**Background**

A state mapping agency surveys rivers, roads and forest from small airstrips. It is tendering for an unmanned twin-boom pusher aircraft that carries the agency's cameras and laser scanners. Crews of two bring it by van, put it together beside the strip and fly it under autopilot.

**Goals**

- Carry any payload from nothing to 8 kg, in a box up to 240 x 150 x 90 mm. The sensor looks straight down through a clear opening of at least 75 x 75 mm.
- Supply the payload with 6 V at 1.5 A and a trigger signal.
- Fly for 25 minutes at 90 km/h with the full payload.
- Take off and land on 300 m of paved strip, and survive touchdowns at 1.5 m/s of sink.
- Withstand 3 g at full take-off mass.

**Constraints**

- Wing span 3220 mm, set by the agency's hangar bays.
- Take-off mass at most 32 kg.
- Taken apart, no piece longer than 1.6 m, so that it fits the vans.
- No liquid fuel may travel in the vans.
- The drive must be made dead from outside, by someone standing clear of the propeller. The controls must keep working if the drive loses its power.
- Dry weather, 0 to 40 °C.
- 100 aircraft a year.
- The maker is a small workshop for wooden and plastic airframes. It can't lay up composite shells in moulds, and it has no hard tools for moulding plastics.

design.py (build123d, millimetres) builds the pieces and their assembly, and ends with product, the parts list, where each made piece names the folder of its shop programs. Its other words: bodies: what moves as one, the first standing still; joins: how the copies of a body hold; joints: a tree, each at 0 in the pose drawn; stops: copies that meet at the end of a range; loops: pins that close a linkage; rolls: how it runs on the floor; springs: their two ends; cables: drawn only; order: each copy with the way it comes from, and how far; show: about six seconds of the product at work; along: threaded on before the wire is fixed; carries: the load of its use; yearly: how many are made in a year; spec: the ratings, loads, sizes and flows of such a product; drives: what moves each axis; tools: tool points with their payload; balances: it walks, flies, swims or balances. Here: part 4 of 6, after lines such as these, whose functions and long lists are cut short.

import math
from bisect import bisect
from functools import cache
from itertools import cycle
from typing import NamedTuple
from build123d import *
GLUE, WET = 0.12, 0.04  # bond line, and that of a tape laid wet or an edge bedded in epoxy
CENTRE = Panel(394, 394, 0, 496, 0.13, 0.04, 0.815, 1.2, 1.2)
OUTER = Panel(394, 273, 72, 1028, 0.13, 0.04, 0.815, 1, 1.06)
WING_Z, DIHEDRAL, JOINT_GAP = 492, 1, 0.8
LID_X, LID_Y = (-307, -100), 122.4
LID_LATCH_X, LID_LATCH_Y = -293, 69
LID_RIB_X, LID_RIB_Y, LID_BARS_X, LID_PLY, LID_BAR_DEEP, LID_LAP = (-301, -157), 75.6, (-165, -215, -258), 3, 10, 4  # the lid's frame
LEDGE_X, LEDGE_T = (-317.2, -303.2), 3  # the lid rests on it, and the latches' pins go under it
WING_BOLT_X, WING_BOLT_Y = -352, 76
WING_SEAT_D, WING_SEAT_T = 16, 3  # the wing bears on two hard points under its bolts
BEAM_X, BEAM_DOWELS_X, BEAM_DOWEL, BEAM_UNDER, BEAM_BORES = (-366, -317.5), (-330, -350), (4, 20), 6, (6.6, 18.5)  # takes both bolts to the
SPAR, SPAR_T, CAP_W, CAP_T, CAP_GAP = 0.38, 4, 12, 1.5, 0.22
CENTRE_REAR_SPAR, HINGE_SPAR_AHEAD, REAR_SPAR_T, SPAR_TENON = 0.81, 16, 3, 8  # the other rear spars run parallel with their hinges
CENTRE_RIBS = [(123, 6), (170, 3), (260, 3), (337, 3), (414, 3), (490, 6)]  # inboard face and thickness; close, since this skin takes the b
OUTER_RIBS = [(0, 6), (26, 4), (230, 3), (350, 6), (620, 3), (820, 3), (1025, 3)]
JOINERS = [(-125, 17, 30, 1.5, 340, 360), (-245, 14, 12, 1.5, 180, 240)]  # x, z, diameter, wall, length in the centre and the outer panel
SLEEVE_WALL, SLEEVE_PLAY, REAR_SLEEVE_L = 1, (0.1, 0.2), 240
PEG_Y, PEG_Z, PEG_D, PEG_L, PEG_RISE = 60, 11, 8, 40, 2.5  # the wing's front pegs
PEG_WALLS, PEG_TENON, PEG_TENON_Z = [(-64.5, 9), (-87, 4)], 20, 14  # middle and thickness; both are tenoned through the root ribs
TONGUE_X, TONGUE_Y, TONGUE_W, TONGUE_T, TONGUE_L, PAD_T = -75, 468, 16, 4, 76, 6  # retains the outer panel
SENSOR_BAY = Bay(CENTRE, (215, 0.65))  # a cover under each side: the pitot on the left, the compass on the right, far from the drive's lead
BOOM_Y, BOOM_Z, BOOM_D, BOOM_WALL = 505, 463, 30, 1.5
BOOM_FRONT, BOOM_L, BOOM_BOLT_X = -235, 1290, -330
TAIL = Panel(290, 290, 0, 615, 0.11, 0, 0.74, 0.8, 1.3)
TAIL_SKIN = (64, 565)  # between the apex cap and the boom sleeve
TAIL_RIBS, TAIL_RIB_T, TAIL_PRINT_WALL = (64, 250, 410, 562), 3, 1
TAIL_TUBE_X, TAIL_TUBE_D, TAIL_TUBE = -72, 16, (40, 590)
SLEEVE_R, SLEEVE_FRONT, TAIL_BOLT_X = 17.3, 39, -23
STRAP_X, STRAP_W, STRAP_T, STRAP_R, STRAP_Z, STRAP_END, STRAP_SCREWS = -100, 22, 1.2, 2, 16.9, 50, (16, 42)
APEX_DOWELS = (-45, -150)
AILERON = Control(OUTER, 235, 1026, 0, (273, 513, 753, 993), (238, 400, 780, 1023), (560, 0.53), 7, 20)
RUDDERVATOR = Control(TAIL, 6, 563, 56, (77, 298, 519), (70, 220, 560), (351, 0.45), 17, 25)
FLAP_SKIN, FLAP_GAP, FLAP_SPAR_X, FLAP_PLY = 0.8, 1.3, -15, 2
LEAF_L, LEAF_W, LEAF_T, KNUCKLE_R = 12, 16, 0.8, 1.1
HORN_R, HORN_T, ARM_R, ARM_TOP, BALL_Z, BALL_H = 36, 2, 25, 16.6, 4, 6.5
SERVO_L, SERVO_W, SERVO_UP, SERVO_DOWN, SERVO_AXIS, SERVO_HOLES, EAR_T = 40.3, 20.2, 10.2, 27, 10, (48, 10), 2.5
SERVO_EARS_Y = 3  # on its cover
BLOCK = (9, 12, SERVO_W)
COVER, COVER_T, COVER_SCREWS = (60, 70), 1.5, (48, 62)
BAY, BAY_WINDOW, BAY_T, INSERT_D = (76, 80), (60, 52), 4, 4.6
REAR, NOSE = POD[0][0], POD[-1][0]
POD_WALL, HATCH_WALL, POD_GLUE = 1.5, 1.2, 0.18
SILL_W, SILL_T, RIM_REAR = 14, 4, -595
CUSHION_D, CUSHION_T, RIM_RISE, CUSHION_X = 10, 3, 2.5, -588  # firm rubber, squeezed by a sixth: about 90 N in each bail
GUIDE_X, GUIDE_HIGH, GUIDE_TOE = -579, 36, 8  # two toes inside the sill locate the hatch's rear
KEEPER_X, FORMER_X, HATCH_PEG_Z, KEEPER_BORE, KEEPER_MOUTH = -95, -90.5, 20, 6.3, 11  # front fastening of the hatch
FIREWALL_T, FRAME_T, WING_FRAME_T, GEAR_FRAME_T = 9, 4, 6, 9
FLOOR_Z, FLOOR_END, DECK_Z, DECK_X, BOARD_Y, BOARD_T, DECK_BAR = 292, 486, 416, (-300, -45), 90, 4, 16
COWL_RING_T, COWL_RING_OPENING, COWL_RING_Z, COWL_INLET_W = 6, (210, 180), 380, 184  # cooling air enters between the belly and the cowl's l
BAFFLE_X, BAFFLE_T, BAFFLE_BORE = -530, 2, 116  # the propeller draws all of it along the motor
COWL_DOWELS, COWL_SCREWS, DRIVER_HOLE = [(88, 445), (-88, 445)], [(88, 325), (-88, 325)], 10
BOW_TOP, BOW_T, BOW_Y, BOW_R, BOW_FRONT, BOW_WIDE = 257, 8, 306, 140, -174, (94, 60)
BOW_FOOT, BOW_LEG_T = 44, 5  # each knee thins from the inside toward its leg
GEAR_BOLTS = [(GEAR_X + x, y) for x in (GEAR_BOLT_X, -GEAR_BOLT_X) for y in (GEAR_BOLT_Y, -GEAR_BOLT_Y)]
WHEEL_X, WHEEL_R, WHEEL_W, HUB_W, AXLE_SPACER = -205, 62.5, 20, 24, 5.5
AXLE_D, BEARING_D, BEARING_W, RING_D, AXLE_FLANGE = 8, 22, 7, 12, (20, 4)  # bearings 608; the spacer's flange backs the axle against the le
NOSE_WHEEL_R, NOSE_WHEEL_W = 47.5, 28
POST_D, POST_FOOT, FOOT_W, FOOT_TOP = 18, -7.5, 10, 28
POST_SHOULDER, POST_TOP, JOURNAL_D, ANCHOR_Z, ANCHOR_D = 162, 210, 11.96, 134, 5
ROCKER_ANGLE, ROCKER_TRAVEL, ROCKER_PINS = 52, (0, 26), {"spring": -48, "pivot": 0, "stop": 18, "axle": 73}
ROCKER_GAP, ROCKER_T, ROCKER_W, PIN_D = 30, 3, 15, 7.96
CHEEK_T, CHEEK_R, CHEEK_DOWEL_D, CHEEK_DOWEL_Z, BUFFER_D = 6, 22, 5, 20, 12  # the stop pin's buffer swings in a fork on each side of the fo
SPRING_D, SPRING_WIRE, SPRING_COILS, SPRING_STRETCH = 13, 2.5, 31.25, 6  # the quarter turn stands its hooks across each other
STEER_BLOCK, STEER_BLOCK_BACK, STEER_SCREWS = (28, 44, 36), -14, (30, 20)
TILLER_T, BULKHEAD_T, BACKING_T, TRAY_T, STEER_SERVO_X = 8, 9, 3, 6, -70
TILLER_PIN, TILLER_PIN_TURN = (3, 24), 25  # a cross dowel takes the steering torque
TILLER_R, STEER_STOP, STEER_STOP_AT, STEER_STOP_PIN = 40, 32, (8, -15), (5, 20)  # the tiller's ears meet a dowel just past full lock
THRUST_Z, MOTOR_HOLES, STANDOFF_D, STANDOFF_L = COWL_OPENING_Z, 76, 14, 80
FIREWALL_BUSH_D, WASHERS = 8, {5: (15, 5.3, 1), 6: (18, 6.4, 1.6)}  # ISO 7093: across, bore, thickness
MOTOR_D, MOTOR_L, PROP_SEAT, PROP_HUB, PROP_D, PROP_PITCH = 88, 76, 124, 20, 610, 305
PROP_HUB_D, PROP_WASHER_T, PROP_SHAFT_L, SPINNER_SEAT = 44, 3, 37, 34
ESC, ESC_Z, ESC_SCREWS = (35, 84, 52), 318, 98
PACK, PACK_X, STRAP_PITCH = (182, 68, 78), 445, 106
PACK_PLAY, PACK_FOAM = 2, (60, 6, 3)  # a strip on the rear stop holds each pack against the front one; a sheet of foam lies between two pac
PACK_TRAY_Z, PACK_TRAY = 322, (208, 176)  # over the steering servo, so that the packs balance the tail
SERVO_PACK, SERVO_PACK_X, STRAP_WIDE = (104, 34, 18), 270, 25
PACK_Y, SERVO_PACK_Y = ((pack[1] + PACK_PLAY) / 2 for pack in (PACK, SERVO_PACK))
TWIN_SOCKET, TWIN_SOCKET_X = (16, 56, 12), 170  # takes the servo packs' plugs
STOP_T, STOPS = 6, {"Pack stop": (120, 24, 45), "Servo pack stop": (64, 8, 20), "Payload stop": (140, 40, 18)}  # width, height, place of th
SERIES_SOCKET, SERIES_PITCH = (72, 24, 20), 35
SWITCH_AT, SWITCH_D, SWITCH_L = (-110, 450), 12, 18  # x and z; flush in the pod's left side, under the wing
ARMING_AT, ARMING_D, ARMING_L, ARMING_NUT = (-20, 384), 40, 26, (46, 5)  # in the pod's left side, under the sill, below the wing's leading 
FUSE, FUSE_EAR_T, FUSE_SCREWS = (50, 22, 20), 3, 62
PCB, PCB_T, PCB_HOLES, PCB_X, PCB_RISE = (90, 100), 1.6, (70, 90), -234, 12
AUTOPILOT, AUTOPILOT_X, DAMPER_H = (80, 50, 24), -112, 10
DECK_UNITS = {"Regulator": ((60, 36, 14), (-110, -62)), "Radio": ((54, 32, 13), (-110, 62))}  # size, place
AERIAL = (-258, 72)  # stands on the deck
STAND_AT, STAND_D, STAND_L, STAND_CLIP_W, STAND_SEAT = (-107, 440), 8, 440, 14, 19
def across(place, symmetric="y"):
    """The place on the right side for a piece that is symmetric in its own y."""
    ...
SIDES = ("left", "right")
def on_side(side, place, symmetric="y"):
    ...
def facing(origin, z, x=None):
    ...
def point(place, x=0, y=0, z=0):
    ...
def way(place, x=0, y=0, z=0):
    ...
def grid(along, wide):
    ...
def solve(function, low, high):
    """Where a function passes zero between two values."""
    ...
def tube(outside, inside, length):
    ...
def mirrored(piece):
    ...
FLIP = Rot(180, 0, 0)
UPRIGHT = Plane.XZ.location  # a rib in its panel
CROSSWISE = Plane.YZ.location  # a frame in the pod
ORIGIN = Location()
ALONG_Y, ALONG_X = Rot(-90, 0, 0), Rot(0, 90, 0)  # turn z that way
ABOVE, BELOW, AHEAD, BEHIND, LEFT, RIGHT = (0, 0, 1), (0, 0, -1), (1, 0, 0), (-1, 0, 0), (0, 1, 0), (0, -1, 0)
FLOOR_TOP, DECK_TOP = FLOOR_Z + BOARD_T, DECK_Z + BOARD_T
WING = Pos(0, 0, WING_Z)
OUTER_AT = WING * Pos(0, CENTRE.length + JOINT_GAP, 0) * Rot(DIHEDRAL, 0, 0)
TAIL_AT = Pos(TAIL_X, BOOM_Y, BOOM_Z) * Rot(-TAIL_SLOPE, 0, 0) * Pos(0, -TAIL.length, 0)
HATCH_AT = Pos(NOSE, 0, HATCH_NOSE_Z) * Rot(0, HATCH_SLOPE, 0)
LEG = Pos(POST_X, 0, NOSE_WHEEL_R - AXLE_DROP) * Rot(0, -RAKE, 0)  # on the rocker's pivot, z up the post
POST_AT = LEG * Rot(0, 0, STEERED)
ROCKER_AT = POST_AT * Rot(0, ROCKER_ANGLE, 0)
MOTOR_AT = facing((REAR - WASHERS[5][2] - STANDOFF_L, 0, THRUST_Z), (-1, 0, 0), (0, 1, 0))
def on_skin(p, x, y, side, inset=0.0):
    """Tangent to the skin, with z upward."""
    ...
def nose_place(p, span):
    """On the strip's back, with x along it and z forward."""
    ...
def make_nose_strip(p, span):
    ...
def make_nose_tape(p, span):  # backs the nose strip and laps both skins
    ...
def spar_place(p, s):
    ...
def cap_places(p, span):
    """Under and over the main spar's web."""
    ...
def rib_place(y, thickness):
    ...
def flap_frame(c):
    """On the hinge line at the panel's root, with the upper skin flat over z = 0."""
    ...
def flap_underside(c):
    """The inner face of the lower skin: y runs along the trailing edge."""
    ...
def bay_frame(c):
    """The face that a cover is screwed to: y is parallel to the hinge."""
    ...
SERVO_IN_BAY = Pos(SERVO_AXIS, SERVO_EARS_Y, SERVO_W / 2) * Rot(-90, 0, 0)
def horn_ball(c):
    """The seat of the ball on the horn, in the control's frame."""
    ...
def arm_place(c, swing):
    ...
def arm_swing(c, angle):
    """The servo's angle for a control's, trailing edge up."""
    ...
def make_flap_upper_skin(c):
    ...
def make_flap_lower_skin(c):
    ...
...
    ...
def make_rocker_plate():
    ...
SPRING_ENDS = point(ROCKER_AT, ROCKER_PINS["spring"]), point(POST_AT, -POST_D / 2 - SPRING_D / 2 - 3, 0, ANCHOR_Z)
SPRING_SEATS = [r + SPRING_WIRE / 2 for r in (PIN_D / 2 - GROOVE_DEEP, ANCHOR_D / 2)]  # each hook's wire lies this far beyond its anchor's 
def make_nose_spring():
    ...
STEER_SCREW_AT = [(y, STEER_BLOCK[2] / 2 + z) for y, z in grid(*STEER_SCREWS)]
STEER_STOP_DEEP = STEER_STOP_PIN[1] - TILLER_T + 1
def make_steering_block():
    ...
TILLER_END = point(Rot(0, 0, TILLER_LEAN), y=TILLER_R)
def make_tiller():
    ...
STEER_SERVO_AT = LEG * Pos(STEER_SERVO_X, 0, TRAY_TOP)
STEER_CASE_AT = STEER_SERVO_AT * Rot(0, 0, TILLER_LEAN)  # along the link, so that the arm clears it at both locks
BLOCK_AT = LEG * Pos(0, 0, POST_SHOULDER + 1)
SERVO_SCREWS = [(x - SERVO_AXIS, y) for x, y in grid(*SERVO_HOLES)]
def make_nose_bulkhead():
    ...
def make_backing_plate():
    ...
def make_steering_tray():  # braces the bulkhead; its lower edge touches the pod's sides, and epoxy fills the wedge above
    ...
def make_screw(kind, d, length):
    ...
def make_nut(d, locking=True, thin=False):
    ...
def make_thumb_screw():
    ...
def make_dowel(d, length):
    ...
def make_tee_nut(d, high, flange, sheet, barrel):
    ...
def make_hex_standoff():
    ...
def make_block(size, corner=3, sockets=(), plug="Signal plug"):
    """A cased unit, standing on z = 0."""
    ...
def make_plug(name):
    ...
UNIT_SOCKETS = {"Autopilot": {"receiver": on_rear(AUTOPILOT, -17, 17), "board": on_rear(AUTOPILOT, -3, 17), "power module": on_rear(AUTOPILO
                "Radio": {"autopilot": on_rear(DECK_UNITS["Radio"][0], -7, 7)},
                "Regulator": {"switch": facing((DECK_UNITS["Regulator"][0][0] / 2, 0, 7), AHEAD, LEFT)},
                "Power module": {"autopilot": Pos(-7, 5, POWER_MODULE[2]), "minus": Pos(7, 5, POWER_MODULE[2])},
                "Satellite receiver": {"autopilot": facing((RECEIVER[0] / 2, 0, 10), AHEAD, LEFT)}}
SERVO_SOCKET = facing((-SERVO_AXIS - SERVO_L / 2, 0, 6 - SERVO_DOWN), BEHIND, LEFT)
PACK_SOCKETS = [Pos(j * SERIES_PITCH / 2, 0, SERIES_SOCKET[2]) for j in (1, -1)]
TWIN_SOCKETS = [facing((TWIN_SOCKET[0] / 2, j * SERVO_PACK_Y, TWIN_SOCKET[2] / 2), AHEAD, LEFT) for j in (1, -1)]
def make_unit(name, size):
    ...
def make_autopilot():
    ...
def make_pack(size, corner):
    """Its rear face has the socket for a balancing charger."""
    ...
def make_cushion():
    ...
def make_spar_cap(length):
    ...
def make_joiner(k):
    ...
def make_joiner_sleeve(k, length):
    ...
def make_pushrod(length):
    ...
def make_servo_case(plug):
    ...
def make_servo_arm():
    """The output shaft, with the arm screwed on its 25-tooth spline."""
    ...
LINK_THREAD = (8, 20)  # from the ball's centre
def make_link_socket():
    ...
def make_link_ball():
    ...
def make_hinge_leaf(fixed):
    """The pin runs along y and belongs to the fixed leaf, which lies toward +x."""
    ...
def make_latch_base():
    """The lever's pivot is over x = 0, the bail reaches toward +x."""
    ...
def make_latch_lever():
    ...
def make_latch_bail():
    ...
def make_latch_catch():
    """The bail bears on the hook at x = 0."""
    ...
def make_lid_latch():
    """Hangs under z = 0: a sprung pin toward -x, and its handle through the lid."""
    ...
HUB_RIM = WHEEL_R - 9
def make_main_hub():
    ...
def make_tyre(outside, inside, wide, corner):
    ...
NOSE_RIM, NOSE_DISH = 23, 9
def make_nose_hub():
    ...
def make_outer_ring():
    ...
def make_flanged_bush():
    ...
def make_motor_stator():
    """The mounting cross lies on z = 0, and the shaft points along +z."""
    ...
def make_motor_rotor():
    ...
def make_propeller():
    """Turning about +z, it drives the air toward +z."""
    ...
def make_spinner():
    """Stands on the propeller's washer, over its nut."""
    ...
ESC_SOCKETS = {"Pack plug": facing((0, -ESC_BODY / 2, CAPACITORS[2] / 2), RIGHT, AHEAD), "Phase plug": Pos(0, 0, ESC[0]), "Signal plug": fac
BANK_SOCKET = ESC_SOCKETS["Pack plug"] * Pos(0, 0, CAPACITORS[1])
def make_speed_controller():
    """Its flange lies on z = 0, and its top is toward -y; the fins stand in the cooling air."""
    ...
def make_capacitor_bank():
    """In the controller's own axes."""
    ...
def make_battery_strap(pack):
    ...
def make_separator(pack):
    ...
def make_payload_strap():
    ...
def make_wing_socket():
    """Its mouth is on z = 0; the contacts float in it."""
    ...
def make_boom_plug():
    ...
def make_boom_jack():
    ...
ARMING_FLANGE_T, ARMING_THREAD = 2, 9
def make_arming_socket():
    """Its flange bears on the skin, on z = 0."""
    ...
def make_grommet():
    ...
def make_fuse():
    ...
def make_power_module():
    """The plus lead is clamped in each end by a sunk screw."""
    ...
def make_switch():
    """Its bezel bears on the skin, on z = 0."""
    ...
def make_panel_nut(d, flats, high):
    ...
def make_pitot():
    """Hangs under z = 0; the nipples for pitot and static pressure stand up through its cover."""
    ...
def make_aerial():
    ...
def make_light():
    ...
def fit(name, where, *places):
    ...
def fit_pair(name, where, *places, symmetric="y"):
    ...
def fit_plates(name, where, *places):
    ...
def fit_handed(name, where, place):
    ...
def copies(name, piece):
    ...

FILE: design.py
fit("Hatch keeper", "pod", HATCH_AT * Pos(KEEPER_X, 0, 0) * CROSSWISE)
for name in ("Latch base", "Latch lever", "Latch bail"):
    fit_pair(name, "{} latch", LATCH_AT)
fit_pair("Latch nut", "{} latch", *(hole * Pos(0, 0, -POD_WALL - 0.1) * FLIP for hole in LATCH_HOLES))
fit("Cowl", "pod", ORIGIN)
fit("Cowl ring", "pod", frame_place(REAR - COWL_RING_T, COWL_RING_T))
fit("Baffle", "pod", frame_place(BAFFLE_X, BAFFLE_T))
fit("Cowl tee nut", "pod", *(Pos(REAR + FIREWALL_T, y, z) * ALONG_X for y, z in COWL_SCREWS))
fit("Cowl dowel", "pod", *(Pos(REAR + FIREWALL_T, y, z) * ALONG_X * FLIP for y, z in COWL_DOWELS))
fit("Cowl screw", "pod", *(Pos(REAR - COWL_RING_T, y, z) * ALONG_X * FLIP for y, z in COWL_SCREWS))

fit("Hatch", "hatch", HATCH_AT)
fit("Hatch rim", "hatch", HATCH_AT * Pos(0, 0, RIM_RISE + SILL_T / 2))
fit_plates("Hatch guide", "hatch", HATCH_AT * Pos(GUIDE_X, 0, 0) * CROSSWISE)
fit("Hatch former", "hatch", HATCH_AT * Pos(FORMER_X, 0, 0) * CROSSWISE)
fit("Hatch peg", "hatch", HATCH_AT * Pos(FORMER_X + FRAME_T / 2 - 20, 0, HATCH_PEG_Z) * ALONG_X)
fit_pair("Latch catch", "{} catch", CATCH_AT)
fit_pair("Catch screw", "{} catch", *(hole * Pos(0, 0, 0.8) for hole in CATCH_HOLES))
fit_pair("Catch nut", "{} catch", *(hole * Pos(0, 0, -HATCH_WALL - 0.1) * FLIP for hole in CATCH_HOLES))

# Undercarriage
WHEEL_AT = Pos(WHEEL_X, BOW_Y + BOW_T / 2 + AXLE_SPACER + HUB_W / 2, WHEEL_R) * ALONG_Y
BEARINGS_AT = [WHEEL_AT * Pos(0, 0, z) for z in (-HUB_W / 2, HUB_W / 2 - BEARING_W)]
NOSE_WHEEL_AT = ROCKER_AT * Pos(ROCKER_PINS["axle"], 0, 0) * ALONG_Y
TILLER_BALL = POST_AT * Pos(TILLER_END) * Pos(0, 0, TILLER_Z + TILLER_T)
STEER_LINK = math.sqrt(STEER_SERVO_X ** 2 - (TILLER_R - ARM_R) ** 2)
STEER_ARM_AT = STEER_SERVO_AT * Rot(0, 0, solve(lambda turn: (point(STEER_SERVO_AT * Rot(0, 0, turn), ARM_R, 0, ARM_TOP) - TILLER_BALL.position).length - STEER_LINK, 60, 170))
SPRING_WAY = (SPRING_ENDS[1] - SPRING_ENDS[0]).normalized()
SPRING_AT = facing(SPRING_ENDS[0] - SPRING_WAY * SPRING_SEATS[0], SPRING_WAY, way(ROCKER_AT, y=1).cross(SPRING_WAY))

fit("Main bow", "gear", ORIGIN)
fit("Gear spacer", "gear", *(Pos(x, y, BOW_TOP) for x, y in GEAR_BOLTS))
fit("Gear bolt", "gear", *(Pos(x, y, BOW_TOP - BOW_T) * FLIP for x, y in GEAR_BOLTS))
fit_pair("Axle spacer", "{} axle", WHEEL_AT * Pos(0, 0, -HUB_W / 2 - AXLE_SPACER))
fit_pair("Bearing spacer", "{} axle", WHEEL_AT * Pos(0, 0, BEARING_W - HUB_W / 2))
fit_pair("Bearing inner ring", "{} axle", *BEARINGS_AT)
fit_pair("Axle bolt", "{} axle", WHEEL_AT * Pos(0, 0, -HUB_W / 2 - AXLE_SPACER - BOW_LEG_T) * FLIP)  # its plain shank lies in the leg, the spacer and the inner bearing
fit_pair("Axle nut", "{} axle", WHEEL_AT * Pos(0, 0, HUB_W / 2))
fit_pair("Bearing outer ring", "{} wheel", *BEARINGS_AT)
fit_pair("Main hub", "{} wheel", WHEEL_AT)
fit_pair("Main tyre", "{} wheel", WHEEL_AT)

fit("Nose bulkhead", "nose", LEG * Pos(STEER_BLOCK_BACK - BULKHEAD_T / 2, 0, 0) * CROSSWISE)
fit("Steering tray", "nose", STEER_SERVO_AT * Pos(0, 0, -TRAY_T / 2))
fit("Steering block", "nose", BLOCK_AT)
fit("Backing plate", "nose", BLOCK_AT * Pos(STEER_BLOCK_BACK - BULKHEAD_T - BACKING_T / 2, 0, STEER_BLOCK[2] / 2) * CROSSWISE)
fit("Block screw", "nose", *(BLOCK_AT * Pos(STEER_BLOCK_BACK - BULKHEAD_T - BACKING_T, y, z) * ALONG_X * FLIP for y, z in STEER_SCREW_AT))
fit("Steering bush", "nose", BLOCK_AT * FLIP, BLOCK_AT * Pos(0, 0, STEER_BLOCK[2]))
fit("Steering stop", "nose", BLOCK_AT * Pos(*STEER_STOP_AT, STEER_BLOCK[2] - STEER_STOP_DEEP))
fit("Nose post", "steering", POST_AT)
fit("Stop cheek", "steering", *(POST_AT * Pos(0, j * (FOOT_W + CHEEK_T) / 2, 0) * UPRIGHT for j in (1, -1)))
fit("Cheek dowel", "steering", POST_AT * Pos(0, -FOOT_W / 2 - CHEEK_T, CHEEK_DOWEL_Z) * ALONG_Y)
fit("Tiller", "steering", POST_AT * Pos(0, 0, TILLER_Z + TILLER_T / 2))
fit("Tiller pin", "steering", POST_AT * Pos(0, 0, TILLER_Z + TILLER_T / 2) * TILLER_PIN_AT * Pos(0, 0, -TILLER_PIN[1] / 2))
fit("Spring anchor", "steering", POST_AT * Pos(-POST_D / 2 - SPRING_D - 3.5, 0, ANCHOR_Z) * ALONG_X * FLIP)
fit("Anchor nut", "steering", POST_AT * Pos(-POST_D / 2, 0, ANCHOR_Z) * ALONG_X * FLIP)
fit("Nose spring", "steering", SPRING_AT)
fit("Rocker plate", "rocker", *(ROCKER_AT * Pos(0, j * (ROCKER_GAP + ROCKER_T) / 2, 0) * UPRIGHT for j in (1, -1)))
for job, x in ROCKER_PINS.items():
    fit("Spring pin" if job == "spring" else "Rocker pin", "rocker", ROCKER_AT * Pos(x, -ROCKER_GAP / 2, 0) * ALONG_Y)
fit("Rocker screw", "rocker", *(ROCKER_AT * Pos(x, j * (ROCKER_GAP / 2 + ROCKER_T), 0) * Rot(-90 * j, 0, 0) for j in (1, -1) for x in ROCKER_PINS.values()))
fit("Pivot spacer", "rocker", *(ROCKER_AT * Pos(0, j * (FOOT_W / 2 + CHEEK_T + 0.05), 0) * Rot(-90 * j, 0, 0) for j in (1, -1)))
fit("Stop buffer", "rocker", ROCKER_AT * Pos(ROCKER_PINS["stop"], 0.5 - ROCKER_GAP / 2, 0) * ALONG_Y)
fit("Nose hub", "nose wheel", NOSE_WHEEL_AT)
fit("Nose tyre", "nose wheel", NOSE_WHEEL_AT)

# Centre panel
CENTRE_RIB_NAMES = ["Centre root rib", "Centre middle rib", "Centre end rib"]
PEG_WALL_NAMES = ["Front peg wall", "Rear peg wall"]
ON_PAD = UNDER_PAD * Pos(0, 0, PAD_T / 2)

for name in ("Centre upper skin", "Centre lower skin", "Wing lid"):
    fit(name, "centre", WING)
fit("Centre spar", "centre", WING * spar_place(CENTRE, SPAR))
fit_plates("Centre rear spar", "centre", WING * spar_place(CENTRE, CENTRE_REAR_SPAR))
CENTRE_TAPE_SPAN = (CENTRE_RIBS[0][0], CENTRE.length)
fit("Centre nose tape", "centre", WING, WING * Pos(0, -sum(CENTRE_TAPE_SPAN), 0))
fit("Centre nose strip", "centre", *(WING * Pos(0, y, 0) * nose_place(CENTRE, CENTRE_TAPE_SPAN) for y in (0, -sum(CENTRE_TAPE_SPAN))))
fit("Centre spar cap", "centre", *(WING * place for place in cap_places(CENTRE, CENTRE_SPAN)))
for name, station in zip((CENTRE_RIB_NAMES[k] for k in (0, 1, 1, 1, 1, 2)), CENTRE_RIBS):
    fit_plates(name, "centre", WING * rib_place(*station))
fit("Main sleeve", "centre", WING * Pos(JOINERS[0][0], -CENTRE.length, JOINERS[0][1]) * ALONG_Y)
fit_pair("Rear sleeve", "{} centre", WING * Pos(JOINERS[1][0], CENTRE.length - REAR_SLEEVE_L, JOINERS[1][1]) * ALONG_Y)
for name, (x, _) in zip(PEG_WALL_NAMES, PEG_WALLS):
    fit(name, "centre", WING * Pos(x, 0, 0) * CROSSWISE)
fit_pair("Wing peg", "centre", WING * PEG_AT * Pos(10 - PEG_L, 0, 0) * ALONG_X)
fit("Bolt beam", "centre", WING * BEAM_AT)
fit_pair("Beam dowel", "centre", *(WING * Pos(q) * Pos(0, CENTRE_RIBS[0][1] - BEAM_DOWEL[1], 0) * ALONG_Y for q in BEAM_DOWELS))
fit_pair("Wing washer", "centre", WING * BEAM_AT * Pos(0, WING_BOLT_Y, BEAM_UNDER))
fit_pair("Wing seat", "centre", WING * WING_BOLT * UNDER_PAD * Pos(0, 0, -WING_SEAT_T / 2))
fit_pair("Wing bolt", "centre", WING * BEAM_AT * Pos(0, WING_BOLT_Y, BEAM_UNDER + WASHERS[6][2]))
fit_pair("Tongue pad", "centre", WING * TONGUE_SCREW * ON_PAD)
fit_pair("Tongue screw", "{} centre", WING * TONGUE_SCREW * UNDER_PAD * FLIP)
fit_pair("Wing socket", "{} centre", WING * PLUG_AT * ALONG_Y)
fit("Lid tongue", "centre", WING * on_skin(CENTRE, LID_X[1] - 2, 0, 1, CENTRE.wall) * Pos(0, 0, -1.1))
fit_pair("Lid latch", "centre", WING * on_skin(CENTRE, LID_LATCH_X, LID_LATCH_Y, 1, CENTRE.wall))
fit_plates("Lid rib", "centre", WING * Pos(0, LID_RIB_Y, 0) * UPRIGHT)
fit("Lid bar", "centre", *(WING * Pos(x, 0, lid_bar_top(x)) * CROSSWISE for x in LID_BARS_X))
fit("Lid ledge", "centre", WING * on_skin(CENTRE, sum(LEDGE_X) / 2, 0, 1, CENTRE.wall + GLUE + LEDGE_T / 2))


def fit_bay(where, place):
    fit("Servo frame", where, place * Pos(0, 0, BAY_T / 2))
    fit("Cover insert", where, *(place * Pos(x, y, BAY_T) for x, y in grid(*COVER_SCREWS)))
    fit("Cover screw", where, *(place * Pos(x, y, -COVER_T) * FLIP for x, y in grid(*COVER_SCREWS)))


PITOT_BAY, RECEIVER_BAY = (on_side(side, WING * bay_frame(SENSOR_BAY)) for side in SIDES)
for name, place in (("Pitot", PITOT_BAY), ("Receiver", RECEIVER_BAY)):
    fit_bay(f"{name.lower()} bay", place)
    fit(f"{name} cover", f"{name.lower()} bay", place * Pos(0, 0, -COVER_T / 2))
fit("Pitot tube", "pitot bay", PITOT_BAY * Pos(0, 0, -COVER_T))

# Outer panels and booms
OUTER_RIB_NAMES = [f"Outer rib {letter}" for letter in "ABCDEFG"]
JOINER_NAMES = ["Main joiner", "Rear joiner"]
PACKER_NAMES = ["Inner packer", "Outer packer"]
BOOM_BOLT = Pos(BOOM_BOLT_X, BOOM_Y, BOOM_Z) * ALONG_Y
TAIL_BOLT = TAIL_AT * Pos(TAIL_BOLT_X, TAIL.length, 0)

for name in ("Outer upper skin", "Outer lower skin", "Outer nose tape", "Wing tip"):
    fit_handed(name, "{} wing", OUTER_AT)
fit_handed("Outer nose strip", "{} wing", OUTER_AT * nose_place(OUTER, OUTER_SPAN))
fit_plates("Outer spar", "{} wing", OUTER_AT * spar_place(OUTER, SPAR))
fit_plates("Outer rear spar", "{} wing", OUTER_AT * spar_place(OUTER, OUTER.hinge))
fit_pair("Outer spar cap", "{} wing", *(OUTER_AT * place for place in cap_places(OUTER, OUTER_SPAR_SPAN)))
for name, station in zip(OUTER_RIB_NAMES, OUTER_RIBS):
    fit_plates(name, "{} wing", OUTER_AT * rib_place(*station))
for name, (x, z, _, _, inboard, _) in zip(JOINER_NAMES, JOINERS):
    fit_pair(name, "{} wing", WING * Pos(x, CENTRE.length - inboard, z) * ALONG_Y)
fit_plates("Wing tongue", "{} wing", WING * TONGUE_AT)
for name in PACKER_NAMES:
    fit_plates(name, "{} wing", WING * Pos(0, CENTRE.length + JOINT_GAP - 0.3, JOINERS[0][1]))
fit_pair("Wing plug", "{} wing", WING * PLUG_AT * ALONG_Y)
for name in ("Boom socket", "Socket nose"):
    fit_handed(name, "{} wing", Pos(0, BOOM_Y, 0))
fit_pair("Light seat", "{} wing", OUTER_AT * LIGHT_AT * Pos(0, 0, WING_SEAT_T / 2 + 0.06))
fit_handed("Light", "{} wing", OUTER_AT * LIGHT_AT * Pos(0, 0, WING_SEAT_T + 1.08) * FLIP)
fit_handed("Boom", "{} boom", Pos(BOOM_FRONT, BOOM_Y, BOOM_Z))
fit_pair("Boom bolt", "{} boom", BOOM_BOLT * Pos(0, 0, SOCKET_SEAT))
fit_pair("Boom nut", "{} boom", BOOM_BOLT * Pos(0, 0, -SOCKET_SEAT) * FLIP)
BOOM_ENDS = facing((BOOM_FRONT, BOOM_Y, BOOM_Z), BEHIND, ABOVE), facing((BOOM_FRONT - BOOM_L, BOOM_Y, BOOM_Z), AHEAD, toward_apex(1))
fit_pair("Boom bush", "{} boom", *(place * Pos(0, 0, -SPACERS["Boom bush"][2] / 2) for place in (BOOM_BOLT, TAIL_BOLT)))
fit_pair("Boom plug", "{} boom", *BOOM_ENDS)
fit_pair("Boom jack", "{} wing", BOOM_ENDS[0])
fit_pair("Boom jack", "{} tail", BOOM_ENDS[1])

# Tail
for name in ("Tail upper skin", "Tail nose tape"):
    fit(name, "left tail", TAIL_AT)
    fit(name, "right tail", across(TAIL_AT) * Pos(0, -sum(TAIL_SKIN), 0))
fit_pair("Tail nose strip", "{} tail", TAIL_AT * nose_place(TAIL, TAIL_SKIN))
for name in ("Tail lower skin", "Apex cap"):
    fit_handed(name, "{} tail", TAIL_AT)
fit_plates("Tail rib", "{} tail", *(TAIL_AT * rib_place(y, TAIL_RIB_T) for y in TAIL_RIBS))
fit_plates("Tail rear spar", "{} tail", TAIL_AT * spar_place(TAIL, TAIL.hinge))
fit_pair("Tail tube", "{} tail", TAIL_AT * Pos(TAIL_TUBE_X, TAIL_TUBE[0], 0) * ALONG_Y)
fit_plates("Tail sleeve", "{} tail", TAIL_AT)
fit_pair("Tail bolt", "{} tail", TAIL_BOLT * Pos(0, 0, SLEEVE_SEAT))
fit_pair("Boom nut", "{} tail", TAIL_BOLT * Pos(0, 0, -SLEEVE_SEAT) * FLIP)
fit("Apex dowel", "apex", *(TAIL_AT * APEX * Pos(x, -12, 0) * ALONG_Y for x in APEX_DOWELS))
fit("Apex strap", "apex", TAIL_AT * Pos(STRAP_X, -STRAP_RIDGE, STRAP_Z))
fit_pair("Strap screw", "{} tail", *(TAIL_AT * Pos(STRAP_X, y, STRAP_Z + STRAP_T) for y in STRAP_SCREWS))

# Controls: each has its surface, a servo on a cover, and a link between two balls
CONTROLS = {"aileron": (AILERON, OUTER_AT), "ruddervator": (RUDDERVATOR, TAIL_AT)}
FLAP_RIB_NAMES = {"aileron": [f"Aileron rib {letter}" for letter in "ABCD"], "ruddervator": ["Ruddervator rib"] * 3}
LINKS = {}  # the seats of the ball on the servo's arm and of the ball that it drives


def flap_place(kind):
    c, panel = CONTROLS[kind]
    return panel * flap_frame(c) * Rot(0, -c.droop, 0)


def link_length(where):
    return round((point(LINKS[where][0], z=BALL_Z) - point(LINKS[where][1], z=BALL_Z)).length - 2 * LINK_THREAD[0] - 3)


def servo_kind(where):
    """The nose wheel leads its post, so its servo must hold the side force of a touchdown."""
    return ("Steering servo", "Steering plug") if where == "steering" else ("Servo", "Signal plug")


def fit_servo(where, kind, case, arm, driven):
    seats = LINKS[where] = arm * Pos(ARM_R, 0, ARM_TOP), driven
    balls = [point(seat, z=BALL_Z) for seat in seats]
    servo, plug = servo_kind(where)
    fit(servo, f"{where} bay", case)
    fit(plug, f"{where} bay", case * SERVO_SOCKET)
    fit("Servo screw", f"{where} bay", *(case * Pos(x, y, EAR_T) for x, y in SERVO_SCREWS))
    fit(f"{servo} arm", f"{where} arm", arm)
    for body, seat, here, there in zip((f"{where} arm", where), seats, balls, balls[::-1]):
        run = (there - here).normalized()
        fit("Link ball", body, seat)
        if body == "steering":
            fit("Tiller screw", body, seat * Pos(0, 0, BALL_H))
        else:
            fit("Link screw", body, seat * Pos(0, 0, BALL_H))
            fit("Link nut", body, seat * Pos(0, 0, -HORN_T) * FLIP)
        socket = facing(here, run.cross(way(seat, z=1)).cross(run), run)
        fit("Link socket", f"{where} link", socket)
        fit("Jam nut", f"{where} link", socket * Pos(LINK_THREAD[1], 0, 0) * ALONG_X)
    fit(f"{kind.capitalize()} pushrod", f"{where} link", facing((balls[0] + balls[1]) / 2, balls[1] - balls[0]) * Pos(0, 0, -link_length(where) / 2) * FLIP)


for kind, (c, panel) in CONTROLS.items():
    flap, bay, title, moving = flap_place(kind), panel * bay_frame(c), kind.capitalize(), "{} " + kind
    fit_plates(f"{title} upper skin", moving, flap * Pos(0, 0, (LEAF_T + FLAP_SKIN) / 2))
    fit_plates(f"{title} lower skin", moving, flap * flap_underside(c) * Pos(0, 0, -FLAP_SKIN / 2))
    fit_plates(f"{title} spar", moving, flap * Pos(FLAP_SPAR_X, 0, 0) * CROSSWISE)
    fit_plates(f"{title} horn", moving, flap * rib_place(horn_ball(c).Y - HORN_T, HORN_T))
    for name, y in zip(FLAP_RIB_NAMES[kind], c.ribs):
        fit_plates(name, moving, flap * rib_place(y - FLAP_PLY / 2, FLAP_PLY))
    fit_pair("Hinge moving leaf", moving, *(flap * Pos(0, y, 0) for y in c.hinges))
    fit_pair("Hinge fixed leaf", moving + " bay", *(panel * fixed_leaf(c, y) for y in c.hinges))
    fit_pair("Flap block", moving, *(flap * Pos(0, y, 0) * Rot(0, 0, 180) for y in c.hinges))
    fit_pair(f"{title} hinge block", moving + " bay", *(panel * fixed_leaf(c, y) for y in c.hinges))
    fit_plates("Servo cover", moving + " bay", bay * Pos(0, 0, -COVER_T / 2))
    fit_plates("Servo block", moving + " bay", *(bay * Pos(j * BLOCK_X, SERVO_EARS_Y - BLOCK[1] / 2, SERVO_W / 2) * Rot(0, 90 - 90 * j, 0) for j in (1, -1)))
    linkage = bay * SERVO_IN_BAY, panel * arm_place(c, arm_swing(c, -c.droop)), flap * Pos(horn_ball(c)) * ALONG_Y
    for side in SIDES:
        fit_bay(moving.format(side) + " bay", on_side(side, bay))
        fit_servo(moving.format(side), kind, *(on_side(side, place) for place in linkage))
fit_servo("steering", "steering", STEER_CASE_AT, STEER_ARM_AT, TILLER_BALL)

# Drive and avionics
ESC_AT = facing((REAR, 0, ESC_Z), (-1, 0, 0), (0, 1, 0))
STANDOFFS_AT = [MOTOR_AT * Pos(x, y, 0) for x, y in grid(MOTOR_HOLES, MOTOR_HOLES)]
ON_WASHER = MOTOR_AT * Pos(0, 0, PROP_SEAT + PROP_HUB + PROP_WASHER_T)
PCB_AT = Pos(PCB_X, 0, DECK_TOP + PCB_RISE)
TWIN_SOCKET_AT = Pos(TWIN_SOCKET_X, 0, FLOOR_TOP)
ARMING_MOUTH = ARMING * Pos(0, 0, ARMING_FLANGE_T + 0.02)
UNIT_AT = {"Autopilot": Pos(AUTOPILOT_X, 0, DECK_TOP + DAMPER_H), **{name: Pos(*at, DECK_TOP) for name, (_, at) in DECK_UNITS.items()},
           "Power module": MODULE_AT, "Satellite receiver": RECEIVER_BAY}
FIREWALL_HOLES = [Pos(REAR, y, z) * ALONG_X for y, z in MOTOR_SCREWS]

fit("Motor standoff", "drive", *(place * FLIP for place in STANDOFFS_AT))
fit("Firewall bush", "drive", *FIREWALL_HOLES)
fit("Motor washer", "drive", *(place * face for place in FIREWALL_HOLES for face in (FLIP, Pos(0, 0, FIREWALL_T))))
fit("Standoff screw", "drive", *(place * Pos(0, 0, FIREWALL_T + WASHERS[5][2]) for place in FIREWALL_HOLES))
fit("Motor screw", "drive", *(place * Pos(0, 0, 4) for place in STANDOFFS_AT))
fit("Motor stator", "drive", MOTOR_AT)
fit("Motor rotor", "propeller", MOTOR_AT)
fit("Propeller", "propeller", MOTOR_AT * Pos(0, 0, PROP_SEAT + PROP_HUB / 2))
fit("Propeller washer", "propeller", ON_WASHER * Pos(0, 0, -PROP_WASHER_T / 2))
fit("Propeller nut", "propeller", ON_WASHER)
fit("Spinner", "propeller", ON_WASHER)
fit("Spinner screw", "propeller", ON_WASHER * Pos(0, 0, SPINNER_SEAT))
fit("Speed controller", "drive", ESC_AT)
fit("Controller screw", "drive", *(ESC_AT * Pos(y, ESC_Z - z, 2) for y, z in ESC_PILOTS))
fit("Phase plug", "drive", ESC_AT * ESC_SOCKETS["Phase plug"])
fit("Signal plug", "drive", ESC_AT * ESC_SOCKETS["Signal plug"])
fit("Supply plug", "drive", ESC_AT * BANK_SOCKET)
fit_pair("Flight pack", "supply", Pos(PACK_X, PACK_Y, PACK_TRAY_Z + BOARD_T))
fit("Flight pack separator", "supply", Pos(PACK_X, 0, PACK_TRAY_Z + BOARD_T))
fit("Flight pack strap", "supply", *(Pos(x, 0, PACK_TRAY_Z) for x in STRAPS_X))
fit_pair("Servo pack", "supply", Pos(SERVO_PACK_X, SERVO_PACK_Y, FLOOR_TOP))
fit("Servo pack separator", "supply", Pos(SERVO_PACK_X, 0, FLOOR_TOP))
fit("Servo pack strap", "supply", Pos(SERVO_PACK_X, 0, FLOOR_Z))

fit("Capacitor bank", "drive", ESC_AT)
fit("Series socket", "supply", SERIES_AT)
fit("Pack plug", "supply", *(SERIES_AT * place for place in PACK_SOCKETS))
fit("Twin socket", "supply", TWIN_SOCKET_AT)
fit("Servo pack plug", "supply", *(TWIN_SOCKET_AT * place for place in TWIN_SOCKETS))
fit("Arming socket", "supply", ARMING * Pos(0, 0, 0.02))
fit("Arming nut", "supply", ARMING * Pos(0, 0, -POD_WALL - 0.15) * FLIP)
fit("Arming plug", "arming plug", ARMING_MOUTH)
fit("Servo switch", "supply", SWITCH * Pos(0, 0, 0.02))
fit("Switch nut", "supply", SWITCH * Pos(0, 0, -POD_WALL - 0.04) * FLIP)
fit("Fuse", "supply", FUSE_AT)
fit("Fuse screw", "supply", *(place * Pos(j * FUSE_SCREWS / 2, 0, FUSE_EAR_T) for place in (FUSE_AT, MODULE_AT) for j in (1, -1)))
fit("Fuse nut", "supply", *(place * Pos(j * FUSE_SCREWS / 2, 0, -SILL_T) * FLIP for place in (FUSE_AT, MODULE_AT) for j in (1, -1)))
fit("Distribution board", "deck", PCB_AT)
fit("Board standoff", "deck", *(Pos(x, y, DECK_TOP) for x, y in PCB_POSTS))
fit("Board screw", "deck", *(Pos(x, y, DECK_TOP + PCB_RISE + PCB_T) for x, y in PCB_POSTS))
fit("Board screw", "under deck", *(Pos(x, y, DECK_Z) * FLIP for x, y in PCB_POSTS))
fit("Damper", "deck", *(Pos(AUTOPILOT_X + x, y, DECK_TOP) for x, y in grid(AUTOPILOT[0] - 18, AUTOPILOT[1] - 18)))
fit("Aerial", "deck", Pos(*AERIAL, DECK_TOP) * FLIP)
for name, place in UNIT_AT.items():
    fit(name, name, place)
    fit("Signal plug", name, *(place * socket for socket in UNIT_SOCKETS[name].values()))

CAP_L = round((OUTER_SPAR_SPAN[1] - OUTER_SPAR_SPAN[0]) / way(spar_place(OUTER, SPAR), 1).Y - 1)

if __name__ == "__main__":
    assembly = Compound(children=[
        *copies("Pod half left", make_pod_half(1)),  # Pod half left
        *copies("Pod half right", make_pod_half(-1)),  # Pod half right
        *copies("Keel tape", make_pod_tape(*POD_TAPES["Keel tape"])),  # Keel tape
        *copies("Belly tape", make_pod_tape(*POD_TAPES["Belly tape"])),  # Belly tape
        *copies("Chin tape", make_pod_tape(*POD_TAPES["Chin tape"])),  # Chin tape
        *copies("Shoulder tape", make_pod_tape(*POD_TAPES["Shoulder tape"])),  # Shoulder tape
        *copies("Firewall", make_firewall()),  # Firewall
        *copies("Wing frame", make_wing_frame()),  # Wing frame
        *copies("Rear gear frame", make_gear_frame(0)),  # Rear gear frame
        *copies("Front gear frame", make_gear_frame(1)),  # Front gear frame
        *copies("Rear bay frame", make_bay_frame(0)),  # Rear bay frame
        *copies("Middle bay frame", make_bay_frame(1)),  # Middle bay frame
        *copies("Front bay frame", make_bay_frame(2)),  # Front bay frame
        *copies("Gear plate", make_gear_plate()),  # Gear plate
        *copies("Gear bearer", make_gear_bearer()),  # Gear bearer
        *copies("Gear tee nut", make_tee_nut(5, 10, 17, 1.2, 6.5)),  # Gear tee nut
        *copies("Wing plate", make_wing_plate()),  # Wing plate
        *copies("Wing tee nut", make_tee_nut(6, 9, 19, 1.3, 7.7)),  # Wing tee nut
        *copies("Floor", make_floor()),  # Floor
        *copies("Floor tee nut", make_tee_nut(4, 8, 15, 1, 5.5)),  # Floor tee nut
        *copies("Payload stop", make_stop(*STOPS["Payload stop"])),  # Payload stop
        *copies("Payload bar", make_payload_bar()),  # Payload bar
        *copies("Payload fence", make_stop(*FENCE)),  # Payload fence
        *copies("Port frame", make_port_frame()),  # Port frame
        *copies("Port pane", make_port_pane()),  # Port pane
        *copies("Payload strap", make_payload_strap()),  # Payload strap
        *copies("Thumb screw", make_thumb_screw()),  # Thumb screw
        *copies("Stand leg", tube(STAND_D, STAND_D - 2, STAND_L)),  # Stand leg
        *copies("Stand clip", make_stand_clip()),  # Stand clip
        *copies("Stand grommet", make_grommet()),  # Stand grommet
        *copies("Deck", make_deck()),  # Deck
        *copies("Hatch sill", make_hatch_sill()),  # Hatch sill
        *copies("Hatch keeper", make_hatch_keeper()),  # Hatch keeper
        *copies("Latch base", make_latch_base()),  # Latch base
        *copies("Latch lever", make_latch_lever()),  # Latch lever
        *copies("Latch bail", make_latch_bail()),  # Latch bail
        *copies("Latch nut", make_nut(3)),  # Latch nut
        *copies("Cowl", make_cowl()),  # Cowl
        *copies("Cowl ring", make_cowl_ring()),  # Cowl ring
        *copies("Baffle", make_baffle()),  # Baffle
        *copies("Cowl tee nut", make_tee_nut(4, 8, 15, 1, 5.5)),  # Cowl tee nut
        *copies("Cowl dowel", make_dowel(6, 20)),  # Cowl dowel
        *copies("Cowl screw", make_screw("ISO7380", 4, 16)),  # Cowl screw
        *copies("Hatch", make_hatch()),  # Hatch
        *copies("Hatch rim", make_hatch_rim()),  # Hatch rim
        *copies("Hatch guide", make_hatch_guide()),  # Hatch guide
        *copies("Hatch former", make_hatch_former()),  # Hatch former
        *copies("Hatch peg", make_dowel(6, 20)),  # Hatch peg
        *copies("Latch catch", make_latch_catch()),  # Latch catch
        *copies("Catch screw", make_screw("ISO7045", 2.5, 6)),  # Catch screw
        *copies("Catch nut", make_nut(2.5, locking=False)),  # Catch nut
        *copies("Main bow", make_main_bow()),  # Main bow
        *copies("Gear spacer", make_spacer(*SPACERS["Gear spacer"])),  # Gear spacer
        *copies("Gear bolt", make_screw("ISO7380", 5, 50)),  # Gear bolt
        *copies("Axle spacer", make_axle_spacer()),  # Axle spacer
        *copies("Bearing spacer", make_spacer(*SPACERS["Bearing spacer"])),  # Bearing spacer
        *copies("Bearing inner ring", tube(12.5, AXLE_D, BEARING_W)),  # Bearing inner ring
        *copies("Bearing outer ring", make_outer_ring()),  # Bearing outer ring
        *copies("Axle bolt", make_screw("ISO4762", AXLE_D, 45)),  # Axle bolt
        *copies("Axle nut", make_nut(AXLE_D)),  # Axle nut
        *copies("Main hub", make_main_hub()),  # Main hub
        *copies("Main tyre", make_tyre(WHEEL_R, HUB_RIM, WHEEL_W, (7, 0.5))),  # Main tyre
        *copies("Nose bulkhead", make_nose_bulkhead()),  # Nose bulkhead
        *copies("Steering tray", make_steering_tray()),  # Steering tray
        *copies("Steering block", make_steering_block()),  # Steering block
        *copies("Block screw", make_screw("ISO7380", 4, 20)),  # Block screw
        *copies("Steering bush", make_flanged_bush()),  # Steering bush
        *copies("Steering stop", make_dowel(*STEER_STOP_PIN)),  # Steering stop
        *copies("Nose post", make_nose_post()),  # Nose post
        *copies("Stop cheek", make_stop_cheek()),  # Stop cheek
        *copies("Cheek dowel", make_dowel(CHEEK_DOWEL_D, FOOT_W + 2 * CHEEK_T)),  # Cheek dowel
        *copies("Stop buffer", tube(BUFFER_D, PIN_D, ROCKER_GAP - 1)),  # Stop buffer
        *copies("Tiller", make_tiller()),  # Tiller
        *copies("Tiller pin", make_dowel(*TILLER_PIN)),  # Tiller pin
        *copies("Spring anchor", make_screw("ISO4762", ANCHOR_D, 35)),  # Spring anchor
        *copies("Anchor nut", make_nut(ANCHOR_D, locking=False, thin=True)),  # Anchor nut
        *copies("Nose spring", make_nose_spring()),  # Nose spring
        *copies("Rocker plate", make_rocker_plate()),  # Rocker plate
        *copies("Rocker pin", make_pillar(*PILLARS["Rocker pin"])),  # Rocker pin
        *copies("Rocker screw", make_screw("ISO7380", 4, 10)),  # Rocker screw
        *copies("Pivot spacer", make_spacer(*SPACERS["Pivot spacer"])),  # Pivot spacer
        *copies("Nose hub", make_nose_hub()),  # Nose hub
        *copies("Nose tyre", make_tyre(NOSE_WHEEL_R, NOSE_RIM, NOSE_WHEEL_W, (13, 4))),  # Nose tyre
        *copies("Centre upper skin", make_centre_skin(1)),  # Centre upper skin
        *copies("Centre lower skin", make_centre_skin(-1)),  # Centre lower skin
        *copies("Centre nose tape", make_nose_tape(CENTRE, CENTRE_TAPE_SPAN)),  # Centre nose tape
        *copies("Centre nose strip", make_nose_strip(CENTRE, CENTRE_TAPE_SPAN)),  # Centre nose strip
        *copies("Wing lid", make_wing_lid()),  # Wing lid
        *copies("Centre spar", make_centre_spar()),  # Centre spar
        *copies("Centre rear spar", make_centre_rear_spar()),  # Centre rear spar
        *copies("Centre spar cap", make_spar_cap(2 * CENTRE.length)),  # Centre spar cap
        *copies("Centre root rib", make_centre_rib(0)),  # Centre root rib
        *copies("Centre middle rib", make_centre_rib(1)),  # Centre middle rib
        *copies("Centre end rib", make_centre_rib(-1)),  # Centre end rib
        *copies("Main sleeve", make_joiner_sleeve(0, 2 * CENTRE.length)),  # Main sleeve
        *copies("Rear sleeve", make_joiner_sleeve(1, REAR_SLEEVE_L)),  # Rear sleeve
        *copies("Front peg wall", make_peg_wall(0)),  # Front peg wall
        *copies("Rear peg wall", make_peg_wall(1)),  # Rear peg wall
        *copies("Wing peg", make_dowel(PEG_D, PEG_L)),  # Wing peg
        *copies("Bolt beam", make_bolt_beam()),  # Bolt beam
        *copies("Beam dowel", make_dowel(*BEAM_DOWEL)),  # Beam dowel
        *copies("Wing washer", tube(*WASHERS[6])),  # Wing washer
        *copies("Wing seat", make_seat(6.6)),  # Wing seat
        *copies("Light seat", make_seat(5.1)),  # Light seat
        *copies("Pitot cover", make_pitot_cover()),  # Pitot cover
        *copies("Receiver cover", make_receiver_cover()),  # Receiver cover
        *copies("Wing bolt", make_screw("ISO7380", 6, 25)),  # Wing bolt
        *copies("Tongue pad", make_tongue_pad()),  # Tongue pad
        *copies("Tongue screw", make_screw("ISO7380", 4, 12)),  # Tongue screw
        *copies("Wing socket", make_wing_socket()),  # Wing socket
        *copies("Lid tongue", make_lid_tongue()),  # Lid tongue
        *copies("Lid rib", make_lid_rib()),  # Lid rib
        *copies("Lid bar", make_lid_bar()),  # Lid bar
        *copies("Lid ledge", make_lid_ledge()),  # Lid ledge
        *copies("Lid latch", make_lid_latch()),  # Lid latch
        *copies("Pitot tube", make_pitot()),  # Pitot tube
        *copies("Aerial", make_aerial()),  # Aerial
        *copies("Outer upper skin left", make_outer_skin(1)),  # Outer upper skin left
        *copies("Outer upper skin right", mirrored(make_outer_skin(1))),  # Outer upper skin right
        *copies("Outer lower skin left", make_outer_skin(-1)),  # Outer lower skin left
        *copies("Outer lower skin right", mirrored(make_outer_skin(-1))),  # Outer lower skin right
        *copies("Outer nose tape left", make_nose_tape(OUTER, OUTER_SPAN)),  # Outer nose tape left
        *copies("Outer nose tape right", mirrored(make_nose_tape(OUTER, OUTER_SPAN))),  # Outer nose tape right
        *copies("Outer nose strip left", make_nose_strip(OUTER, OUTER_SPAN)),  # Outer nose strip left
        *copies("Outer nose strip right", mirrored(make_nose_strip(OUTER, OUTER_SPAN))),  # Outer nose strip right
        *copies("Wing tip left", make_wing_tip()),  # Wing tip left
        *copies("Wing tip right", mirrored(make_wing_tip())),  # Wing tip right
        *copies("Boom socket left", make_boom_socket()),  # Boom socket left
        *copies("Boom socket right", mirrored(make_boom_socket())),  # Boom socket right
        *copies("Socket nose left", make_socket_nose()),  # Socket nose left
        *copies("Socket nose right", mirrored(make_socket_nose())),  # Socket nose right
        *copies("Outer spar", make_outer_spar()),  # Outer spar
        *copies("Outer rear spar", make_outer_rear_spar()),  # Outer rear spar
        *copies("Outer spar cap", make_spar_cap(CAP_L)),  # Outer spar cap
        *copies("Outer rib A", make_outer_rib(0)),  # Outer rib A
        *copies("Outer rib B", make_outer_rib(1)),  # Outer rib B
        *copies("Outer rib C", make_outer_rib(2)),  # Outer rib C
        *copies("Outer rib D", make_outer_rib(3)),  # Outer rib D
        *copies("Outer rib E", make_outer_rib(4)),  # Outer rib E
        *copies("Outer rib F", make_outer_rib(5)),  # Outer rib F
        *copies("Outer rib G", make_outer_rib(6)),  # Outer rib G
        *copies("Main joiner", make_joiner(0)),  # Main joiner
        *copies("Rear joiner", make_joiner(1)),  # Rear joiner
        *copies("Inner packer", make_packer(0)),  # Inner packer
        *copies("Outer packer", make_packer(1)),  # Outer packer
        *copies("Wing tongue", make_wing_tongue()),  # Wing tongue
        *copies("Wing plug", make_plug("Wing plug")),  # Wing plug
        *copies("Light left", make_light()),  # Light left
        *copies("Light right", make_light()),  # Light right
        *copies("Boom left", make_boom(1)),  # Boom left
        *copies("Boom right", make_boom(-1)),  # Boom right
        *copies("Boom bush", make_spacer(*SPACERS["Boom bush"])),  # Boom bush
        *copies("Boom plug", make_boom_plug()),  # Boom plug
        *copies("Boom jack", make_boom_jack()),  # Boom jack
        *copies("Boom bolt", make_screw("ISO7380", 4, 40)),  # Boom bolt
        *copies("Boom nut", make_nut(4)),  # Boom nut
        *copies("Tail upper skin", make_tail_skin(1)),  # Tail upper skin
        *copies("Tail lower skin left", make_tail_skin(-1)),  # Tail lower skin left
        *copies("Tail lower skin right", mirrored(make_tail_skin(-1))),  # Tail lower skin right
        *copies("Tail nose tape", make_nose_tape(TAIL, TAIL_SKIN)),  # Tail nose tape
        *copies("Tail nose strip", make_nose_strip(TAIL, TAIL_SKIN)),  # Tail nose strip
        *copies("Apex cap left", make_apex_cap()),  # Apex cap left
        *copies("Apex cap right", mirrored(make_apex_cap())),  # Apex cap right
        *copies("Tail rib", make_tail_rib()),  # Tail rib
        *copies("Tail rear spar", make_tail_rear_spar()),  # Tail rear spar
        *copies("Tail tube", tube(TAIL_TUBE_D, TAIL_TUBE_D - 2, TAIL_TUBE[1] - TAIL_TUBE[0])),  # Tail tube
        *copies("Tail sleeve", make_tail_sleeve()),  # Tail sleeve
        *copies("Tail bolt", make_screw("ISO7380", 4, 40)),  # Tail bolt
        *copies("Apex dowel", make_dowel(6, 24)),  # Apex dowel
        *copies("Apex strap", make_apex_strap()),  # Apex strap
        *copies("Strap screw", make_screw("TAPPING", 2.9, 9.5)),  # Strap screw
        *copies("Aileron upper skin", make_flap_upper_skin(AILERON)),  # Aileron upper skin
        *copies("Aileron lower skin", make_flap_lower_skin(AILERON)),  # Aileron lower skin
        *copies("Aileron spar", make_flap_spar(AILERON)),  # Aileron spar
        *copies("Aileron horn", make_horn(AILERON)),  # Aileron horn
        *copies("Aileron rib A", make_flap_rib(AILERON, 0)),  # Aileron rib A
        *copies("Aileron rib B", make_flap_rib(AILERON, 1)),  # Aileron rib B
        *copies("Aileron rib C", make_flap_rib(AILERON, 2)),  # Aileron rib C
        *copies("Aileron rib D", make_flap_rib(AILERON, 3)),  # Aileron rib D
        *copies("Aileron pushrod", make_pushrod(link_length("left aileron"))),  # Aileron pushrod
        *copies("Ruddervator upper skin", make_flap_upper_skin(RUDDERVATOR)),  # Ruddervator upper skin
        *copies("Ruddervator lower skin", make_flap_lower_skin(RUDDERVATOR)),  # Ruddervator lower skin
        *copies("Ruddervator spar", make_flap_spar(RUDDERVATOR)),  # Ruddervator spar
        *copies("Ruddervator horn", make_horn(RUDDERVATOR)),  # Ruddervator horn
        *copies("Ruddervator rib", make_flap_rib(RUDDERVATOR)),  # Ruddervator rib
        *copies("Ruddervator pushrod", make_pushrod(link_length("left ruddervator"))),  # Ruddervator pushrod
        *copies("Steering pushrod", make_pushrod(link_length("steering"))),  # Steering pushrod
        *copies("Hinge fixed leaf", make_hinge_leaf(True)),  # Hinge fixed leaf
        *copies("Hinge moving leaf", make_hinge_leaf(False)),  # Hinge moving leaf
        *copies("Aileron hinge block", make_hinge_block(AILERON)),  # Aileron hinge block
        *copies("Ruddervator hinge block", make_hinge_block(RUDDERVATOR)),  # Ruddervator hinge block
        *copies("Flap block", make_flap_block()),  # Flap block
        *copies("Servo frame", make_servo_frame()),  # Servo frame
        *copies("Servo cover", make_servo_cover()),  # Servo cover
        *copies("Cover screw", make_screw("ISO7380", 3, 6)),  # Cover screw
        *copies("Cover insert", make_tee_nut(3, 4.6, 7, 0.8, INSERT_D)),  # Cover insert
        *copies("Servo block", make_servo_block()),  # Servo block
        *copies("Servo", make_servo_case("Signal plug")),  # Servo
        *copies("Steering servo", make_servo_case("Steering plug")),  # Steering servo
        *copies("Steering servo arm", make_servo_arm()),  # Steering servo arm
        *copies("Steering plug", make_plug("Steering plug")),  # Steering plug
        *copies("Servo arm", make_servo_arm()),  # Servo arm
        *copies("Servo screw", make_screw("TAPPING", 2.2, 9.5)),  # Servo screw
        *copies("Link ball", make_link_ball()),  # Link ball
        *copies("Link socket", make_link_socket()),  # Link socket
        *copies("Link screw", make_screw("ISO7380", 3, 16)),  # Link screw
        *copies("Link nut", make_nut(3)),  # Link nut
        *copies("Jam nut", make_nut(3, locking=False)),  # Jam nut
        *copies("Motor standoff", make_pillar(*PILLARS["Motor standoff"])),  # Motor standoff
        *copies("Firewall bush", make_spacer(*SPACERS["Firewall bush"])),  # Firewall bush
        *copies("Motor washer", tube(*WASHERS[5])),  # Motor washer
        *copies("Standoff screw", make_screw("ISO7380", 5, 20)),  # Standoff screw
        *copies("Motor screw", make_screw("ISO4762", 5, 16)),  # Motor screw
        *copies("Motor stator", make_motor_stator()),  # Motor stator
        *copies("Motor rotor", make_motor_rotor()),  # Motor rotor
        *copies("Propeller", make_propeller()),  # Propeller
        *copies("Propeller washer", make_propeller_washer()),  # Propeller washer
        *copies("Propeller nut", make_nut(10)),  # Propeller nut
        *copies("Speed controller", make_speed_controller()),  # Speed controller
        *copies("Controller screw", make_screw("TAPPING", 2.9, 9.5)),  # Controller screw
        *copies("Capacitor bank", make_capacitor_bank()),  # Capacitor bank
        *copies("Supply plug", make_plug("Pack plug")),  # Supply plug
        *copies("Phase plug", make_plug("Phase plug")),  # Phase plug
        *copies("Power module", make_power_module()),  # Power module
        *copies("Flight pack", make_pack(PACK, 6)),  # Flight pack
        *copies("Flight pack separator", make_separator(PACK)),  # Flight pack separator
        *copies("Servo pack separator", make_separator(SERVO_PACK)),  # Servo pack separator
        *copies("Pack plug", make_plug("Pack plug")),  # Pack plug
        *copies("Series socket", make_block(SERIES_SOCKET, 3, PACK_SOCKETS, "Pack plug")),  # Series socket
        *copies("Flight pack strap", make_battery_strap(PACK)),  # Flight pack strap
        *copies("Servo pack", make_pack(SERVO_PACK, 3)),  # Servo pack
        *copies("Servo pack plug", make_plug("Servo pack plug")),  # Servo pack plug
        *copies("Twin socket", make_block(TWIN_SOCKET, 2, TWIN_SOCKETS, "Servo pack plug")),  # Twin socket
        *copies("Servo pack strap", make_battery_strap(SERVO_PACK)),  # Servo pack strap
        *copies("Arming socket", make_arming_socket()),  # Arming socket
        *copies("Arming nut", make_panel_nut(ARMING_D, *ARMING_NUT)),  # Arming nut
        *copies("Arming plug", make_plug("Arming plug")),  # Arming plug
        *copies("Servo switch", make_switch()),  # Servo switch
        *copies("Switch nut", make_panel_nut(SWITCH_D, 14, 2)),  # Switch nut
        *copies("Pack stop", make_stop(*STOPS["Pack stop"])),  # Pack stop
        *copies("Servo pack stop", make_stop(*STOPS["Servo pack stop"])),  # Servo pack stop
        *copies("Pack foam", make_block(PACK_FOAM, 1)),  # Pack foam
        *copies("Tiller screw", make_screw("ISO7380", 3, 12)),  # Tiller screw
        *copies("Pack rail", make_pack_rail()),  # Pack rail
        *copies("Rail nut", make_nut(4, locking=False)),  # Rail nut
        *copies("Pack tray", make_pack_tray()),  # Pack tray
        *copies("Backing plate", make_backing_plate()),  # Backing plate
        *copies("Spring pin", make_pillar(*PILLARS["Spring pin"])),  # Spring pin
        *copies("Hatch cushion", make_cushion()),  # Hatch cushion
        *copies("Fuse", make_fuse()),  # Fuse
        *copies("Fuse screw", make_screw("ISO7380", 3, 12)),  # Fuse screw
        *copies("Fuse nut", make_nut(3)),  # Fuse nut
        *copies("Spinner", make_spinner()),  # Spinner
        *copies("Spinner screw", make_screw("ISO4762", 4, 30)),  # Spinner screw
        *copies("Distribution board", make_distribution_board()),  # Distribution board
        *copies("Board standoff", make_hex_standoff()),  # Board standoff
        *copies("Board screw", make_screw("ISO7380", 3, 8)),  # Board screw
        *copies("Damper", tube(12, 4, DAMPER_H)),  # Damper
        *copies("Autopilot", make_autopilot()),  # Autopilot
        *copies("Signal plug", make_plug("Signal plug")),  # Signal plug
        *copies("Regulator", make_unit("Regulator", DECK_UNITS["Regulator"][0])),  # Regulator
